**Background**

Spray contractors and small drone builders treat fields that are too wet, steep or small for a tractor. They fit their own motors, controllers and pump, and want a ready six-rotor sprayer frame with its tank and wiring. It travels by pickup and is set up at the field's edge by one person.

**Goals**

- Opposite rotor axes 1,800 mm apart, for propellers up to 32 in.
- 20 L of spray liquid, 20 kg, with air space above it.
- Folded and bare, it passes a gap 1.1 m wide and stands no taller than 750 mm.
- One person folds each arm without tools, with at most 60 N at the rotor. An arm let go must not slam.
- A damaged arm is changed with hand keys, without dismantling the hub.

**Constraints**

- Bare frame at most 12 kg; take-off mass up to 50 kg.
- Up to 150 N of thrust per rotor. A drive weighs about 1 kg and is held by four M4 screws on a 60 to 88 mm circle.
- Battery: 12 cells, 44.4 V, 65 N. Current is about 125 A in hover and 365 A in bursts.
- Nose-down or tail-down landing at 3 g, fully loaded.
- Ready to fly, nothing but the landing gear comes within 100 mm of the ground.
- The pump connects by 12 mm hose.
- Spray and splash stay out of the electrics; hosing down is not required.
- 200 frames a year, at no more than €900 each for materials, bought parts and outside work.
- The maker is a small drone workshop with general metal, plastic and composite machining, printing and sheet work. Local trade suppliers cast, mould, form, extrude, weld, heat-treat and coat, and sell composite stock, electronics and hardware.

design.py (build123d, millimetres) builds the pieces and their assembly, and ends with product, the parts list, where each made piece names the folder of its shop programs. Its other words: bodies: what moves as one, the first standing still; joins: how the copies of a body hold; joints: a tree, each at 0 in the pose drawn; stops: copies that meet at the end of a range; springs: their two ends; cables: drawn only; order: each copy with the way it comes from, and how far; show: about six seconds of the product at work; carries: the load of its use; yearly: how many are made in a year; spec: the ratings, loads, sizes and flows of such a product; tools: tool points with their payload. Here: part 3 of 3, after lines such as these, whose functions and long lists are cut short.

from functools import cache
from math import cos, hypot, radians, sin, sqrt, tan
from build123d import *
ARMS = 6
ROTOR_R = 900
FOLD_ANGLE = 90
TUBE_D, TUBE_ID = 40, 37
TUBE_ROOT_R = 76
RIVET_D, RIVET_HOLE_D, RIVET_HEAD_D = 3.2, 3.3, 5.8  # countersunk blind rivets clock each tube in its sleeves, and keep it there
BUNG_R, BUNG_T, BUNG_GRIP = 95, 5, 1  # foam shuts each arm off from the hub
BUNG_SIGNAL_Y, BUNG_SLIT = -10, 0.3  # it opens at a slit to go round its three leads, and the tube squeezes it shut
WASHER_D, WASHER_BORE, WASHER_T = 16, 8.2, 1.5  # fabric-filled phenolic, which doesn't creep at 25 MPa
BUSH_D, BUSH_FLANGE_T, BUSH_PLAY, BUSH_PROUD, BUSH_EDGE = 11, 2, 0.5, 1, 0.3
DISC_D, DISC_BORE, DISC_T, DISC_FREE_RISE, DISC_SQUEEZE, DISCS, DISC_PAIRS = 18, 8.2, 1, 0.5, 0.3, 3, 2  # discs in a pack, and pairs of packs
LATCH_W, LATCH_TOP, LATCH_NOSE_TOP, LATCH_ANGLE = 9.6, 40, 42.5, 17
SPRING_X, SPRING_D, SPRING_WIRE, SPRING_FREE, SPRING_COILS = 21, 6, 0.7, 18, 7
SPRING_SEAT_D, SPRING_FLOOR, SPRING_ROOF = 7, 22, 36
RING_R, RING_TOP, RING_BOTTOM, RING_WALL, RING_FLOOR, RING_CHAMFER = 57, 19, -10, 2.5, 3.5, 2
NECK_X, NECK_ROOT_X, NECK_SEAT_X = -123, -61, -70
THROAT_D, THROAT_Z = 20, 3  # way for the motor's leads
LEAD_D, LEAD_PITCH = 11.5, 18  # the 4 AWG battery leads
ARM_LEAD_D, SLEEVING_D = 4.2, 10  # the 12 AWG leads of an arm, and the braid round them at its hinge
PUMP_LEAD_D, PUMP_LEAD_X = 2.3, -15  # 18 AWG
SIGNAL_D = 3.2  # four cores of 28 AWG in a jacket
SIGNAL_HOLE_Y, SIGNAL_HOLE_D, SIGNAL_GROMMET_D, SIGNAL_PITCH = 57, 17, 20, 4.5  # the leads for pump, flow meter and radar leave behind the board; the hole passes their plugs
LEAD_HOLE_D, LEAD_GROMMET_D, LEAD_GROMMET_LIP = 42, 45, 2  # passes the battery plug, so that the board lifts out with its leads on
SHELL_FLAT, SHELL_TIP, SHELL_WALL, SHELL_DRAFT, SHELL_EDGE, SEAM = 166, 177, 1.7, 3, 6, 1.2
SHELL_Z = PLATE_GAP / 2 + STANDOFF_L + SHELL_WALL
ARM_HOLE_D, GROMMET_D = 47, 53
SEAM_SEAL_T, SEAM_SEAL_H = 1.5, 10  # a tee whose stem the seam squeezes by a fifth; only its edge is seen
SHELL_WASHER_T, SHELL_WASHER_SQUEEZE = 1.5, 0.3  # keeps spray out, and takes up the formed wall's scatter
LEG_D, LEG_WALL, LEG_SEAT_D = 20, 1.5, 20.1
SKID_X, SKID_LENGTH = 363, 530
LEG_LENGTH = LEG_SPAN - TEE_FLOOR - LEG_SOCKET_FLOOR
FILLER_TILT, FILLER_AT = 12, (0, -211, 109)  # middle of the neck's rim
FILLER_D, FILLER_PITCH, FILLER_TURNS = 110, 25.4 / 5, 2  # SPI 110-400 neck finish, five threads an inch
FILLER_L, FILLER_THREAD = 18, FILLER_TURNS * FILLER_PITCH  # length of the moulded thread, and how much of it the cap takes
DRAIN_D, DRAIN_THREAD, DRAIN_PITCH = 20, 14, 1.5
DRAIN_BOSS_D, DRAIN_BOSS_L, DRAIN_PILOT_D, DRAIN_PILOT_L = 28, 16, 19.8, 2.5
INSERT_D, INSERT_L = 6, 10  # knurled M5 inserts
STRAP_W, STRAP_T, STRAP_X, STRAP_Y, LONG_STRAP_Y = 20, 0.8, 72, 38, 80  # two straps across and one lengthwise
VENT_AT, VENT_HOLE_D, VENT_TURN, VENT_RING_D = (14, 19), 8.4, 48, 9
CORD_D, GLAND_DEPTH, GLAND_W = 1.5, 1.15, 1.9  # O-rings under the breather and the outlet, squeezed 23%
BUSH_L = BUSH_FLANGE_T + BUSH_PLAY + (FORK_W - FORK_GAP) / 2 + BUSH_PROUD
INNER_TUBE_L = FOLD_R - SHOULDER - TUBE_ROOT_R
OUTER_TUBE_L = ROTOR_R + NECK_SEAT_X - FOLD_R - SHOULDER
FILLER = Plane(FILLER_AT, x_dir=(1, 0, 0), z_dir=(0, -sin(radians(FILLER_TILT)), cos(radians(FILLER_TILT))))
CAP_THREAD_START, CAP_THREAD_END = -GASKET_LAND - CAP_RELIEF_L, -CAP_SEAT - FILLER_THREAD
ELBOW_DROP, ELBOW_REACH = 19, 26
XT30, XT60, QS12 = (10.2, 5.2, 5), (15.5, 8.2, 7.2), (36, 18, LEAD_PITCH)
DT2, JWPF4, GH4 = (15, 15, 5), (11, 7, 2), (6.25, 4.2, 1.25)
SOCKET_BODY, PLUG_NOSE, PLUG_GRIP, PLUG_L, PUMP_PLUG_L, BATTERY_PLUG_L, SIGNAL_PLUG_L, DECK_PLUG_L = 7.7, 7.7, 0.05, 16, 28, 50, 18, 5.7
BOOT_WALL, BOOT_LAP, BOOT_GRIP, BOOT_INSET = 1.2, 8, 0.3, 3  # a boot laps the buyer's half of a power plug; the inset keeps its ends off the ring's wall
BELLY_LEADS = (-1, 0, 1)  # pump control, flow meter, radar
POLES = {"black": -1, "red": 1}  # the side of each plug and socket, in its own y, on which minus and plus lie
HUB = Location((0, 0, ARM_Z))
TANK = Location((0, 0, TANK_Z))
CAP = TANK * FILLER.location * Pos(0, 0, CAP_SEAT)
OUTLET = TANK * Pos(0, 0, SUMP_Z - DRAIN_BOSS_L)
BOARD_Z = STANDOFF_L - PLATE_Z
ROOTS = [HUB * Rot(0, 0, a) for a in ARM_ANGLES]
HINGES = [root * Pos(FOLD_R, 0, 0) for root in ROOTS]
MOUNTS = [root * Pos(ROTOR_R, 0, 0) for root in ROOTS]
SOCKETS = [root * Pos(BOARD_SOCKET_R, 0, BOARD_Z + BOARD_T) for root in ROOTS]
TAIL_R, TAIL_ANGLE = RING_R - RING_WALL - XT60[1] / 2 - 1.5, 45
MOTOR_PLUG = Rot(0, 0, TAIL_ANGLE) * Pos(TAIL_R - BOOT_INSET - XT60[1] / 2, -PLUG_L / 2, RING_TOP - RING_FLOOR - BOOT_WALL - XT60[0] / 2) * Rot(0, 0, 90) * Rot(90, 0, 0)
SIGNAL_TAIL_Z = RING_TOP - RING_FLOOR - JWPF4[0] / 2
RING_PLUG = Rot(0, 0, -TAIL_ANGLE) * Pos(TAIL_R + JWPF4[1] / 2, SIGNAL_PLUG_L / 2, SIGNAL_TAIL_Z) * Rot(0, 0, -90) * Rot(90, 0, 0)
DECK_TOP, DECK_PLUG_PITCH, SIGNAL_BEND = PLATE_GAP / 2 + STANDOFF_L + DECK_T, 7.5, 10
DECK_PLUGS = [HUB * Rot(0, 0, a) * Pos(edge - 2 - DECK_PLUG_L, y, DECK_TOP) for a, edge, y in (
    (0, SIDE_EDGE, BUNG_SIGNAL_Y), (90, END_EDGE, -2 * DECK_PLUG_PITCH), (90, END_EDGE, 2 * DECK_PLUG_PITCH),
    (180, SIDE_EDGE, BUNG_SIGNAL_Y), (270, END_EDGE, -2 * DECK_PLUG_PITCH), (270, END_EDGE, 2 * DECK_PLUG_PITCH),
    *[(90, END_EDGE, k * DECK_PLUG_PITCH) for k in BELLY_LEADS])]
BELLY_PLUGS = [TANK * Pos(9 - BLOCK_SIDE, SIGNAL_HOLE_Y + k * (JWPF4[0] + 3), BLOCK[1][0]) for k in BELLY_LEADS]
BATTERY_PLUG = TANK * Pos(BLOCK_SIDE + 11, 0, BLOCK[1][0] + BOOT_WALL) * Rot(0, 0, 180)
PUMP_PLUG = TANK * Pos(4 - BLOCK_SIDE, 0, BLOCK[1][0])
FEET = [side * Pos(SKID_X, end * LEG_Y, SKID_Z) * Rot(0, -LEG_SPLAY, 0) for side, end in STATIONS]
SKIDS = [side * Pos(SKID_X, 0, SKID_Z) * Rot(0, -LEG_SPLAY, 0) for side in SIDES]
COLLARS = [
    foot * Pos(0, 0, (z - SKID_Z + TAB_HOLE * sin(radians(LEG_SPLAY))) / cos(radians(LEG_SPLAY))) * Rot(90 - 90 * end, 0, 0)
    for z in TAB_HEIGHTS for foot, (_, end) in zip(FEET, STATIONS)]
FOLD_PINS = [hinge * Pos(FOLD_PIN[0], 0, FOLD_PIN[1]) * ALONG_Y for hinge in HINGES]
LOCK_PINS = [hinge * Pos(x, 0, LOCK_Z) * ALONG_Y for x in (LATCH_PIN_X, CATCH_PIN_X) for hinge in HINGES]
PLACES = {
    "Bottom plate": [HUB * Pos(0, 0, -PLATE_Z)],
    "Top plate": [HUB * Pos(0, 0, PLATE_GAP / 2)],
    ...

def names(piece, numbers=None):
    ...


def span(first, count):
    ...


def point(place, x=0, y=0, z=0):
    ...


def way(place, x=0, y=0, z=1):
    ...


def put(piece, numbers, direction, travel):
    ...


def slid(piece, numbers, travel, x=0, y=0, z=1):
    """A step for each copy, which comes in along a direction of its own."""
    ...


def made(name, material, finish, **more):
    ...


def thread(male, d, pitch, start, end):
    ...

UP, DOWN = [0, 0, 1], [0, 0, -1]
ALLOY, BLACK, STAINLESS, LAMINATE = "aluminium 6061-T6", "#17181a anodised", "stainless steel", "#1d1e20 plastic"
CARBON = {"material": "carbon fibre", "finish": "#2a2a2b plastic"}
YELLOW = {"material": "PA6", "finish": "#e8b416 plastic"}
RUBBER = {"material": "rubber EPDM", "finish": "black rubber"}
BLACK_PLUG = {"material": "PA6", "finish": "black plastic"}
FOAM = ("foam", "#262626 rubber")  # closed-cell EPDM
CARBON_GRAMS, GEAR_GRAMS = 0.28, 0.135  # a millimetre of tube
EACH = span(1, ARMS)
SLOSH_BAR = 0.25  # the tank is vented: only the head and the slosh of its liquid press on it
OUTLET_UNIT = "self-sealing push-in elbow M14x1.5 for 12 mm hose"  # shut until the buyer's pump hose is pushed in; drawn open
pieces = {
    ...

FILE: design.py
    **made("Foam sleeve", *FOAM), **made("Tube bung", *FOAM), **made("Leg gasket", *FOAM), **made("Battery pad", *FOAM),
    **made("Tank", "HDPE", "#eeeee4 plastic", threads=[thread(True, FILLER_D, FILLER_PITCH, FILLER_AT, point(FILLER.location, z=-FILLER_L))]),  # the thread is moulded
    **made("Drain boss", "HDPE", "#eeeee4 plastic", threads=[thread(False, DRAIN_THREAD, DRAIN_PITCH, (0, 0, GLAND_DEPTH - DRAIN_BOSS_L), (0, 0, DRAIN_PILOT_L))]),
    **made("Cap gasket", "foam", "white rubber"),
    "Cap": {"bought": f"ribbed screw cap 110-400, deep skirt, vent hole {VENT_HOLE_D}", "material": "PP", "finish": "#1c4fd0 plastic", "grams": 48,
            "threads": [thread(False, FILLER_D, FILLER_PITCH, (0, 0, CAP_THREAD_END), (0, 0, CAP_THREAD_START))]},
    **{name: {"bought": f"carbon fibre tube {LEG_D} x {LEG_D - 2 * LEG_WALL:g} x {length:.0f}, drilled", "grams": round(GEAR_GRAMS * length), "material": "carbon fibre", "finish": "#17181a plastic"}
       for name, length in (("Leg", LEG_LENGTH), ("Skid", SKID_LENGTH))},
    "Inner tube": {"bought": f"carbon fibre tube {TUBE_D} x {TUBE_ID} x {INNER_TUBE_L}, chamfered and drilled", "grams": round(CARBON_GRAMS * INNER_TUBE_L), **CARBON},
    "Outer tube": {"bought": f"carbon fibre tube {TUBE_D} x {TUBE_ID} x {OUTER_TUBE_L}, chamfered and drilled", "grams": round(CARBON_GRAMS * OUTER_TUBE_L), **CARBON},
    "Arm grommet": {"bought": f"rubber grommet {TUBE_D} x {ARM_HOLE_D}", "grams": 6, **RUBBER},
    "Lead grommet": {"bought": f"split rubber cable grommet {LEAD_HOLE_D}, two holes {LEAD_D} and two {PUMP_LEAD_D}", "grams": 24, **RUBBER},
    "Signal grommet": {"bought": f"split rubber cable grommet {SIGNAL_HOLE_D}, three holes {SIGNAL_D}", "grams": 4, **RUBBER},
    "Seam seal": {"bought": f"self-adhesive EPDM tee strip {SEAM_SEAL_H} x {SHELL_WALL + SEAM_SEAL_T:g}", "grams": 3, "material": "rubber EPDM", "finish": "#b4b6b4 rubber"},
    "Lead tie": {"bought": "cable tie 2.5 x 150", "material": "PA6", "finish": "black plastic", "grams": 0.2, "flexible": True},
    "Signal tie": {"bought": "cable tie 2.5 x 100", "material": "PA6", "finish": "black plastic", "grams": 0.2, "flexible": True},
    "Skid plug": {"bought": f"ribbed end plug for {LEG_D} mm tube", "grams": 2, **RUBBER},
    "Arm socket": {"bought": "XT60PW-F board socket 60 A", "grams": 4, **YELLOW},
    "Arm plug": {"bought": "XT60 plug 60 A, male", "grams": 4, **YELLOW},
    "Motor plug": {"bought": "XT60 plug 60 A, female", "grams": 4, **BLACK_PLUG},
    "Motor boot": {"bought": f"silicone boot for XT60 plugs, two lead holes {ARM_LEAD_D}", "material": "silicone", "finish": "black rubber", "grams": 2},
    "Controller socket": {"bought": "XT30UPB-F board socket 15 A", "grams": 1, **YELLOW},
    "Pump plug": {"bought": "DT06-2S sealed plug 13 A, IP67, female, with dust cap", "grams": 8, **BLACK_PLUG},
    "Signal plug": {"bought": "JWPF sealed signal plug, 4 poles, IPX7", "grams": 1.5, **BLACK_PLUG},
    "Deck plug": {"bought": "GH latching signal plug, 4 poles", "grams": 0.2, "material": "PA6", "finish": "white plastic"},
    "Battery plug": {"bought": "QS12 anti-spark plug 250 A, 500 A peak", "grams": 55, **BLACK_PLUG},
    "Battery boot": {"bought": f"silicone boot for QS12 plugs, two lead holes {LEAD_D}", "material": "silicone", "finish": "black rubber", "grams": 12},
    "Battery strap": {"bought": f"hook-and-loop strap {STRAP_W} x 700", "material": "fabric", "finish": "black fabric", "grams": 8},
    "Long strap": {"bought": f"hook-and-loop strap {STRAP_W} x 900", "material": "fabric", "finish": "black fabric", "grams": 10},
    "Tank insert": {"bought": f"INSERT M5x{INSERT_L}"},
    "Rivet": {"bought": f"countersunk blind rivet {RIVET_D} x 8", "material": "stainless steel 304", "finish": STAINLESS, "grams": 0.5, "set": True},
    "Disc spring": {"bought": f"disc spring DIN 2093 {DISC_D} x {DISC_BORE} x {DISC_T}, zinc flake coated", "material": "spring steel", "finish": "#2a2b2d zinc steel", "grams": 1.6},
    "Breather": {"bought": "snap-in tank breather valve", "material": "acetal (POM)", "finish": "white plastic", "grams": 5},
    "Outlet elbow": {"bought": OUTLET_UNIT, "material": "acetal (POM)", "finish": "black plastic", "grams": 14, "threads": [thread(True, DRAIN_THREAD, DRAIN_PITCH, (0, 0, 0), (0, 0, 11))]},
    "Outlet seal": {"bought": f"ORING {DRAIN_THREAD}x{CORD_D}", "material": "rubber FKM"},
    "Breather seal": {"bought": f"ORING {VENT_RING_D}x{CORD_D}", "material": "rubber FKM"},
    "Outlet collet": {"bought": OUTLET_UNIT, "material": "acetal (POM)", "finish": "#1c3fb0 plastic", "grams": 1},
    # all screws are stainless; those in tapped holes, standoffs and inserts go in with medium thread locker
    "Mount screw": {"bought": "ISO4762 M3x14", "material": "stainless steel 304", "finish": "blackened steel"},
    "Shell screw": {"bought": "ISO7380 M4x10", "material": "stainless steel 304", "finish": "white paint"},
    "Shell washer": {"bought": f"silicone sealing washer 4 x 8 x {SHELL_WASHER_T}", "material": "silicone", "finish": "white rubber", "grams": 0.1},
    "Fold nut": {"bought": "ISO7040 M6", "material": "stainless steel 304", "finish": "blackened steel"},
    "Nut washer": {"bought": "ISO7089 M6", "material": "stainless steel 304", "finish": "blackened steel"},
    "Lock clip": {"bought": "DIN6799 4", "material": "stainless spring steel 301", "finish": "blackened steel"},
    "Fold washer": {"bought": f"phenolic fabric washer {WASHER_BORE} x {WASHER_D} x {WASHER_T}", "material": "phenolic laminate", "finish": "#3a2a1c plastic", "grams": 0.3},
    **{name: {"bought": size, "finish": STAINLESS} for name, size in {
        "Clamp bolt": "ISO4762 M4x35", "Saddle screw": "ISO7380 M4x10", "Cross screw": "ISO7380 M4x10", "Clinch nut": "CLINCH M4",
        "Keeper screw": "ISO7380 M3x8", "Socket bolt": "ISO4762 M4x55", "Plate screw": "ISO7380 M4x10", "Board screw": "ISO7380 M3x8", "Deck screw": "ISO7380 M4x8",
        "Pinch screw": "ISO4762 M4x12", "Collar screw": "ISO4762 M3x12", "Gear bolt": "ISO7380 M4x30", "Fork bolt": "ISO7380 M4x20", "Brace bolt": "ISO4762 M3x25", "Bracket bolt": "ISO7380 M4x14",
        "Tank screw": "ISO7380 M5x12", "Lock nut": "ISO10511 M4", "Brace nut": "ISO10511 M3",
        "Standoff": "STANDOFF M4x10", "Board standoff": "STANDOFF M3x10"}.items()},
}

bodies = {"frame": ["Bottom plate-1"], "cap": ["Cap-1", "Cap gasket-1", "Breather seal-1", "Breather-1"]}
joints = [{"name": "cap", "type": "screw", "on": "frame", "moves": "cap", "at": point(CAP), "axis": way(CAP), "pitch": FILLER_PITCH, "range": [0, 360 * FILLER_TURNS], "comes_out": True}]
stops, springs, cables = [], [], []
joins = [
    *[[standoff, "Bottom plate-1", "press"] for standoff in names("Standoff", span(1, 4)) + names("Board standoff")],
    *[[standoff, "Top plate-1", "press"] for standoff in names("Standoff", span(5, 8))],
    *[[nut, "Top plate-1", "press"] for nut in names("Clinch nut")],
    # the inserts are pressed in hot, and the melt fills their knurls
    *[[insert, "Tank-1", "press"] for insert in names("Tank insert")],
    # strips and pad have an adhesive back; the gaskets, two of them turned over, take contact adhesive
    *[[seal, "Lower shell-1", "glue"] for seal in names("Seam seal") + names("Leg gasket")], ["Battery pad-1", "Battery plate-1", "glue"],
    *[[f"Leg collar-{n}", f"Leg-{(n - 1) % 4 + 1}", "clamp"] for n in span(1, len(COLLARS))],
    *[[f"{piece}-{n}", f"Skid-{(n + 1) // 2}", "press"] for piece in ("Foam sleeve", "Skid plug") for n in span(1, 4)],
    *[[loop, "Battery plate-1", "tie"] for loop in names("Battery strap") + names("Long strap")],
    ["Drain boss-1", "Tank-1", "weld"], ["Lead grommet-1", "Bottom plate-1", "snap"], ["Signal grommet-1", "Bottom plate-1", "snap"], ["Breather-1", "Cap-1", "snap"], ["Cap gasket-1", "Cap-1", "press"],
    ["Controller socket-1", "Power board-1", "solder"], ["Battery boot-1", "Battery plug-1", "press"], ["Battery boot-1", "Tank-1", "rests"], ["Pump plug-1", "Tank-1", "rests"],
    *[[loose, "Tank-1", "rests"] for loose in names("Signal plug")[ARMS:]], *[[loose, "Deck-1", "rests"] for loose in names("Deck plug")],
]

# Supply: one rail, 44.4 V from the buyer's 12-cell pack: 125 A in hover, 365 A at full throttle. The battery plug (250 A, 500 A peak) feeds the power board
# by two 4 AWG leads, which give off 13 W/m in hover and warm by 1.5 K/s at full throttle.
#   J1 to J6: one arm each, 20 A in hover and 60 A peak, by two 12 AWG leads that end in a plug for the buyer's motor controller, inside the ring
#   J9: socket for the flight controller's and receiver's power module, 1 A, behind a 3 A fuse
#   J10, J11: two 18 AWG leads to a sealed plug for the spray pump, 4 A, behind a 7 A fuse
#   Both fuses are sand-filled ceramic cartridges, 6.3 x 32, that break 10 kA at 125 V DC; a short behind them draws 1.4 to 2.5 kA from a full pack (50.4 V).
# Signals: nine four-core leads, 5 V and 1 A at most, from plugs on the deck for the buyer's flight controller to sealed plugs outside
#   six through the arms' bungs, hinges and throats to the motor controllers in the rings (throttle, ground, telemetry pair)
#   three through the signal grommet to the tank's top: pump control, flow meter, radar
# Minus lies at the cut corners of every plug. The frame has no motor, cell, sensor or stop button of its own; the battery plug is its disconnect.
# As on other multirotors the motors' rail has no fuse, which would drop the aircraft
def from_deck(place):
    """A signal lead's way from its plug on the deck, round and down through the slot behind it."""
    return [["frame", point(place, DECK_PLUG_L, 0, GH4[1] / 2), way(place, 1, 0, 0)], ["frame", point(place, DECK_PLUG_L + SIGNAL_BEND, 0, GH4[1] / 2 - SIGNAL_BEND), DOWN]]


WAVES, WAVE_Z, WAVE_STEP, HINGE_LEAD_Z, SLEEVING_REACH = 5, 11, 40, -10, 90  # the leads lie in waves in both tubes: 60 of slack, of which a fold takes 35

for n, root, hinge, mount, socket in zip(EACH, ROOTS, HINGES, MOUNTS, SOCKETS):
    arm, latch, across, out = f"arm {n}", f"latch {n}", way(hinge, 0, 1, 0), way(hinge, 1, 0, 0)
    bodies[arm] = [f"{piece}-{n}" for piece in ("Outer hinge", "Outer tube", "Motor mount", "Lock pin", "Lock clip", "Latch spring", "Motor plug", "Motor boot", "Signal plug")]
    bodies[arm] += names("Fold washer", (n, n + ARMS)) + names("Rivet", range(n + ARMS, 4 * ARMS + 1, ARMS))
    bodies[arm] += names("Pinch screw", (n + 2 * ARMS, n + 3 * ARMS)) + names("Mount screw", (n, n + ARMS))
    bodies[latch] = [f"Latch-{n}"]
    # the latch holds the arm out; once it is pressed, the arm is lowered by hand against the pivot's friction, down to its heel
    joints += [
        {"name": f"fold {n}", "type": "hinge", "on": "frame", "moves": arm, "at": point(FOLD_PINS[n - 1]), "axis": across, "range": [0, FOLD_ANGLE],
         "after": {latch: LATCH_ANGLE}, "holds_by": [f"Latch-{n}", f"Lock pin-{n + ARMS}"]},
        {"name": latch, "type": "hinge", "on": arm, "moves": latch, "at": point(LOCK_PINS[n - 1]), "axis": across, "range": [0, LATCH_ANGLE]}]
    stops += [{"joint": f"fold {n}", "at": at, "between": [f"Outer hinge-{n}", f"Inner hinge-{n}"]} for at in (0, FOLD_ANGLE)]
    stops += [{"joint": latch, "at": at, "between": [f"Latch-{n}", f"Outer hinge-{n}"]} for at in (0, LATCH_ANGLE)]
    springs += [{"copy": f"Latch spring-{n}", "from": [arm, point(hinge, SPRING_X, 0, SPRING_FLOOR)], "to": [latch, point(hinge, SPRING_X, 0, SPRING_ROOF)]}]
    joins += [[f"{sleeve}-{n}", f"{tube}-{n}", "clamp"] for sleeve, tube in (("Inner hinge", "Inner tube"), ("Outer hinge", "Outer tube"), ("Motor mount", "Outer tube"))]
    joins += [[f"{half}-{k}", f"Inner tube-{n}", "clamp"] for half in ("Root saddle", "Root clamp") for k in (2 * n - 1, 2 * n)]
    joins += [[f"Rivet-{n + k * ARMS}", f"{tube}-{n}", "stake"] for k, tube in enumerate(["Inner tube"] + 3 * ["Outer tube"])]
    # a drop of adhesive keeps the washers on the tongue while it enters the fork
    joins += [[washer, f"Outer hinge-{n}", "glue"] for washer in names("Fold washer", (n, n + ARMS))] + [[f"Tube bung-{n}", f"Inner tube-{n}", "press"]]
    joins += [[f"Arm socket-{n}", "Power board-1", "solder"], [f"Arm plug-{n}", f"Arm socket-{n}", "press"], [f"Motor boot-{n}", f"Motor plug-{n}", "press"]]
    waves = lambda body, place, first, y: [[body, point(place, first + k * WAVE_STEP, y, -WAVE_Z * (-1) ** k), out] for k in range(WAVES)]
    through_bung = lambda y: [["frame", point(root, r, y, 0), out] for r in (BUNG_R, BUNG_R + BUNG_T)]
    through_hinge = lambda y, close, z: [
        *waves("frame", root, 135, y), ["frame", point(hinge, -SLEEVING_REACH, close, z), out], [arm, point(hinge, SLEEVING_REACH, close, z), out], *waves(arm, hinge, 130, y)]
    through_throat = lambda y, z: [[arm, point(mount, x, y, z), out] for x in (NECK_SEAT_X - 10, RING_WALL - RING_R)]
    round_ring = lambda hand, z: [
        [arm, point(mount * Rot(0, 0, hand * a), r, 0, z), way(mount * Rot(0, 0, hand * a), outward, -hand, 0)] for a, r, outward in ((145, TAIL_R - 5, 0.3), (100, TAIL_R, 0))]
    for colour, side in POLES.items():
        y, close, tail_z = side * XT60[2] / 2, side * ARM_LEAD_D / 2, RING_TOP - RING_FLOOR - BOOT_WALL - XT60[0] / 2 + side * XT60[2] / 2
        cables.append({"d": ARM_LEAD_D, "finish": f"{colour} rubber", "through": [
            ["frame", point(socket, SOCKET_BODY + PLUG_L, y, XT60[1] / 2), out], *through_bung(y), *through_hinge(y, close, HINGE_LEAD_Z),
            *through_throat(0, THROAT_Z + y), *round_ring(1, tail_z), [arm, point(mount * MOTOR_PLUG, PLUG_L, y, XT60[1] / 2), way(mount * MOTOR_PLUG, -1, 0, 0)]]})
    cables.append({"d": SIGNAL_D, "finish": "grey rubber", "through": [
        *from_deck(DECK_PLUGS[n - 1]), ["frame", point(root, TUBE_ROOT_R, BUNG_SIGNAL_Y, 0), out], *through_bung(BUNG_SIGNAL_Y), *through_hinge(BUNG_SIGNAL_Y, 0, HINGE_LEAD_Z + SIGNAL_D),
        *through_throat(-THROAT_D / 4, THROAT_Z), *round_ring(-1, SIGNAL_TAIL_Z), [arm, point(mount * RING_PLUG, SIGNAL_PLUG_L, 0, JWPF4[1] / 2), way(mount * RING_PLUG, -1, 0, 0)]]})
    # a stiff braided sleeve, tied on at both ends, shields the leads in the hinge and pushes them back into the tubes as it shuts
    cables.append({"d": SLEEVING_D, "finish": "black fabric", "through": [
        ["frame", point(hinge, -SLEEVING_REACH, 0, HINGE_LEAD_Z), out], [arm, point(hinge, SLEEVING_REACH, 0, HINGE_LEAD_Z), out]]})
# J7 (plus) lies toward -y; J10 (plus) toward +y
for d, x, pitch, place, size, length in ((LEAD_D, 0, -LEAD_PITCH, BATTERY_PLUG, QS12, BATTERY_PLUG_L), (PUMP_LEAD_D, PUMP_LEAD_X, XT30[2], PUMP_PLUG, DT2, PUMP_PLUG_L)):
    for colour, side in POLES.items():
        cables.append({"d": d, "finish": f"{colour} rubber", "through": [
            ["frame", point(HUB, x, side * pitch / 2, BOARD_Z), DOWN], ["frame", point(HUB, x, side * pitch / 2, -SHELL_Z - LEAD_GROMMET_LIP), DOWN],
            ["frame", point(place, length, side * size[2] / 2, size[1] / 2), way(place, -1, 0, 0)]]})
for k, inner, outer in zip(BELLY_LEADS, DECK_PLUGS[ARMS:], BELLY_PLUGS):
    cables.append({"d": SIGNAL_D, "finish": "grey rubber", "through": [
        *from_deck(inner), *[["frame", point(HUB, 0, SIGNAL_HOLE_Y + k * SIGNAL_PITCH, z), DOWN] for z in (BOARD_Z, -SHELL_Z - LEAD_GROMMET_LIP)],
        ["frame", point(outer, SIGNAL_PLUG_L, 0, JWPF4[1] / 2), way(outer, -1, 0, 0)]]})


def arm_steps(n):
    pair, hinge = (n, n + ARMS), HINGES[n - 1]
    out = way(hinge, 1, 0, 0)
    return [
        {"group": f"tongue {n}", "steps": [put("Outer hinge", [n], UP, 0), *slid("Fold washer", [n], 10), *slid("Fold washer", [n + ARMS], 10, z=-1)]},
        {"group": f"pivot {n}", "steps": [put("Fold pin", [n], UP, 0), *[put("Disc spring", [n + k * ARMS], way(hinge, 0, -1, 0), 62) for k in range(2 * DISC_PAIRS * DISCS)]]},
        # the bush goes into its cheek from inside the fork, and is pushed right back while the tongue enters
        put("Inner hinge", [n], UP, 0), {"put": [f"Thrust bush-{n}"], "path": [way(hinge, 0, -BUSH_L, 0), way(hinge, 25, 0, 0)]},
        {"put": [f"@tongue {n}"], "from": out, "travel": 30, "aside": {f"Thrust bush-{n}": way(hinge, 0, BUSH_PLAY, 0)}},
        {"put": [f"@pivot {n}"], "from": way(FOLD_PINS[n - 1]), "travel": 55},
        *slid("Nut washer", [n], 15), *slid("Fold nut", [n], 15),
        put("Latch spring", [n], UP, 30), put("Latch", [n], UP, 30), *slid("Lock pin", pair, 30), *slid("Lock clip", pair, 15, -1, 0, 0),
        *slid("Inner tube", [n], 60, z=-1), *slid("Outer tube", [n], 60), put("Motor mount", [n], out, 60), *slid("Rivet", range(n, 4 * ARMS + 1, ARMS), 10),
        put("Pinch screw", range(n, 4 * ARMS + 1, ARMS), UP, 15), *slid("Mount screw", pair, 20),
        {"group": f"tail {n}", "steps": [put("Motor plug", [n], UP, 0), *slid("Motor boot", [n], 30, 1, 0, 0)]},
        {"put": [f"@tail {n}"], "from": DOWN, "travel": 30}, put("Signal plug", [n], DOWN, 30), *slid("Tube bung", [n], 30, z=-1), *slid("Arm grommet", [n], 110, z=-1)]


def hung_steps(piece, first_screw):
    """Each copy is held under the top plate by two screws."""
    return [step for k in range(len(PLACES[piece])) for step in (put(piece, [k + 1], DOWN, 10), put("Keeper screw", span(first_screw + 2 * k, 2), UP, 15))]


def bolt_steps(numbers):
    """Bolt and nut through a barrel and its tube."""
    return [*slid("Gear bolt", numbers, 35), *slid("Lock nut", numbers, 10)]


def skid_steps(n):
    pair = (2 * n - 1, 2 * n)
    return [
        put("Skid", [n], UP, 0), *[put("Skid tee", [k], [0, 1 if point(FEET[k - 1])[1] > 0 else -1, 0], 230) for k in pair],
        *bolt_steps([k + 4 for k in pair]), *slid("Skid plug", pair, 20), *slid("Foam sleeve", pair, 190)]


order = [
    put("Bottom plate", [1], UP, 0), put("Standoff", span(1, 4), UP, 15), put("Board standoff", None, DOWN, 15), put("Lead grommet", None, UP, 20), put("Signal grommet", None, UP, 20),
    put("Hub pillar", None, UP, 10), put("Plate screw", (1, 2), DOWN, 15),
    *[step for k in span(1, 2 * ARMS) for step in (put("Root saddle", [k], UP, 10), put("Saddle screw", (2 * k - 1, 2 * k), DOWN, 15))],
    {"put": ["Lead tie-1"], "in_place": "tied"},
    {"group": "board", "steps": [put("Power board", None, UP, 0), put("Arm socket", None, UP, 10), put("Controller socket", None, UP, 10)]},
    {"put": ["@board"], "from": UP, "travel": 50}, put("Board screw", None, UP, 15),
    {"put": ["Signal tie-1"], "in_place": "tied"},
    # the arms are laid into the open saddles, with their rings on the stands of a level table, and plugged in
    *[step for n in EACH for step in (
        {"group": f"arm set {n}", "steps": arm_steps(n)}, {"put": [f"@arm set {n}"], "from": UP, "travel": 50},
        {"put": [f"Arm plug-{n}"], "path": [way(ROOTS[n - 1], PLUG_NOSE + 1, 0, 0), [0, 0, 40]]})],
    # the top plate comes last, with the upper halves and the posts; the tubes line up the halves before their screws are tightened
    {"group": "top", "steps": [
        put("Top plate", None, UP, 0), put("Standoff", span(5, 8), DOWN, 15), put("Clinch nut", None, UP, 10), *hung_steps("Root clamp", 1), *hung_steps("Leg post", 4 * ARMS + 1)]},
    {"put": ["@top"], "from": UP, "travel": 70}, put("Cross screw", None, UP, 15), put("Clamp bolt", None, UP, 40), put("Plate screw", (3, 4), UP, 15),
    {"group": "belly", "steps": [put("Lower shell", None, UP, 0), put("Leg gasket", None, UP, 40), put("Seam seal", None, UP, 15)]},
    {"put": ["@belly"], "from": DOWN, "travel": 50}, put("Shell washer", span(1, 4), DOWN, 10), put("Shell screw", span(1, 4), DOWN, 15),
    *slid("Leg socket", None, 50, z=-1), put("Socket bolt", None, UP, 60),
    *slid("Leg", None, 50, z=-1), *bolt_steps(span(9, 4)),
    *[put("Leg collar", [n], way(FEET[(n - 1) % 4], z=-1), 520) for n in range(12, 0, -1)],
    *[step for n in (1, 2) for step in ({"group": f"skid set {n}", "steps": skid_steps(n)}, {"put": [f"@skid set {n}"], "from": way(SKIDS[n - 1], z=-1), "travel": 45})],
    *bolt_steps(span(1, 4)),
    *slid("Tank bracket", None, 25, 1, 0, 0), *slid("Bracket bolt", None, 20), *slid("Lock nut", span(17, 8), 10),
    {"group": "tank", "steps": [
        put("Tank", None, UP, 0), *slid("Tank insert", None, 20),
        put("Drain boss", None, DOWN, 10), put("Outlet seal", None, DOWN, 10),
        {"put": ["Outlet elbow-1", "Outlet collet-1"], "from": DOWN, "travel": 20},
        {"group": "tray", "steps": [
            put("Battery plate", None, UP, 0), put("Battery pad", None, UP, 10), *[{"put": names(piece), "in_place": "threaded"} for piece in ("Battery strap", "Long strap")]]},
        {"put": ["@tray"], "from": UP, "travel": 130}, put("Tank screw", span(9, 4), UP, 20)]},
    {"put": ["@tank"], "from": [0, -1, 0], "travel": 450}, *slid("Tank screw", span(1, 8), 20),
    *[step for n, far in ((1, 4), (2, 3)) for step in (
        {"group": f"brace set {n}", "steps": [put("Brace", [n], UP, 0), *slid("Brace end", (n, far), 30, z=-1), *slid("Brace bolt", (n, far), 35), *slid("Brace nut", (n, far), 10)]},
        {"put": [f"@brace set {n}"], "from": DOWN, "travel": 40})],
    *slid("Fork bolt", None, 30), *slid("Lock nut", span(13, 4), 10),
    *slid("Collar screw", None, 15),  # pinched last: tank and braces have set each collar's height and turn
    {"group": "battery lead", "steps": [put("Battery plug", None, UP, 0), *slid("Battery boot", None, 65, 1, 0, 0)]},
    {"put": ["@battery lead"], "from": UP, "travel": 10}, put("Pump plug", None, UP, 10), put("Signal plug", span(ARMS + 1, len(BELLY_LEADS)), UP, 10),
    put("Deck", None, UP, 20), put("Deck screw", None, UP, 15), put("Deck plug", None, UP, 10),
    put("Canopy", None, UP, 70), put("Shell washer", span(5, 4), UP, 10), put("Shell screw", span(5, 4), UP, 15),
    {"group": "filler cap", "steps": [put("Cap", None, UP, 0), *slid("Cap gasket", None, 30, z=-1), *slid("Breather seal", None, 10), *slid("Breather", None, 15)]},
    {"put": ["@filler cap"], "from": way(CAP), "travel": 30},
]


def every(joint, value):
    return {f"{joint} {n}": value for n in EACH}


product = {
    "name": "Folding six-rotor sprayer frame, 20 L",
    "yearly": 200,
    "pieces": pieces,
    "bodies": bodies,
    "joins": joins,
    "joints": joints,
    "stops": stops,
    "springs": springs,
    "cables": cables,
    "order": order,
    "tools": [{"on": "Tank-1", "at": point(TANK), "payload_kg": 20}],
    "carries": [{"on": ["Tank-1"], "newtons": 200}, {"on": ["Battery plate-1"], "newtons": 65}],
    "spec": {
        "grams": 9700, "size": [2 * (ROTOR_R + RING_R), None, None], "volts": 44.4,
        "loads": [{"on": "Motor mount-1", "newtons": 150, "way": UP, "at": point(MOUNTS[0], z=RING_TOP)}, *[{"in": copy, "bar": SLOSH_BAR} for copy in ("Tank-1", "Cap-1")]],
        "flows": [{"of": "water", "bar": SLOSH_BAR, "in": point(CAP, z=-FILLER_L / 2), "out": point(OUTLET, y=2 - ELBOW_REACH, z=-ELBOW_DROP), "bore": 8}]},
    "show": [
        {"move": every("latch", LATCH_ANGLE), "seconds": 0.4}, {"move": every("fold", FOLD_ANGLE), "seconds": 1.8},
        {"move": every("fold", 0), "seconds": 1.8}, {"move": every("latch", 0), "seconds": 0.4},
        {"move": {"cap": 360 * FILLER_TURNS}, "seconds": 1}, {"move": {"cap": 0}, "seconds": 1}],
}
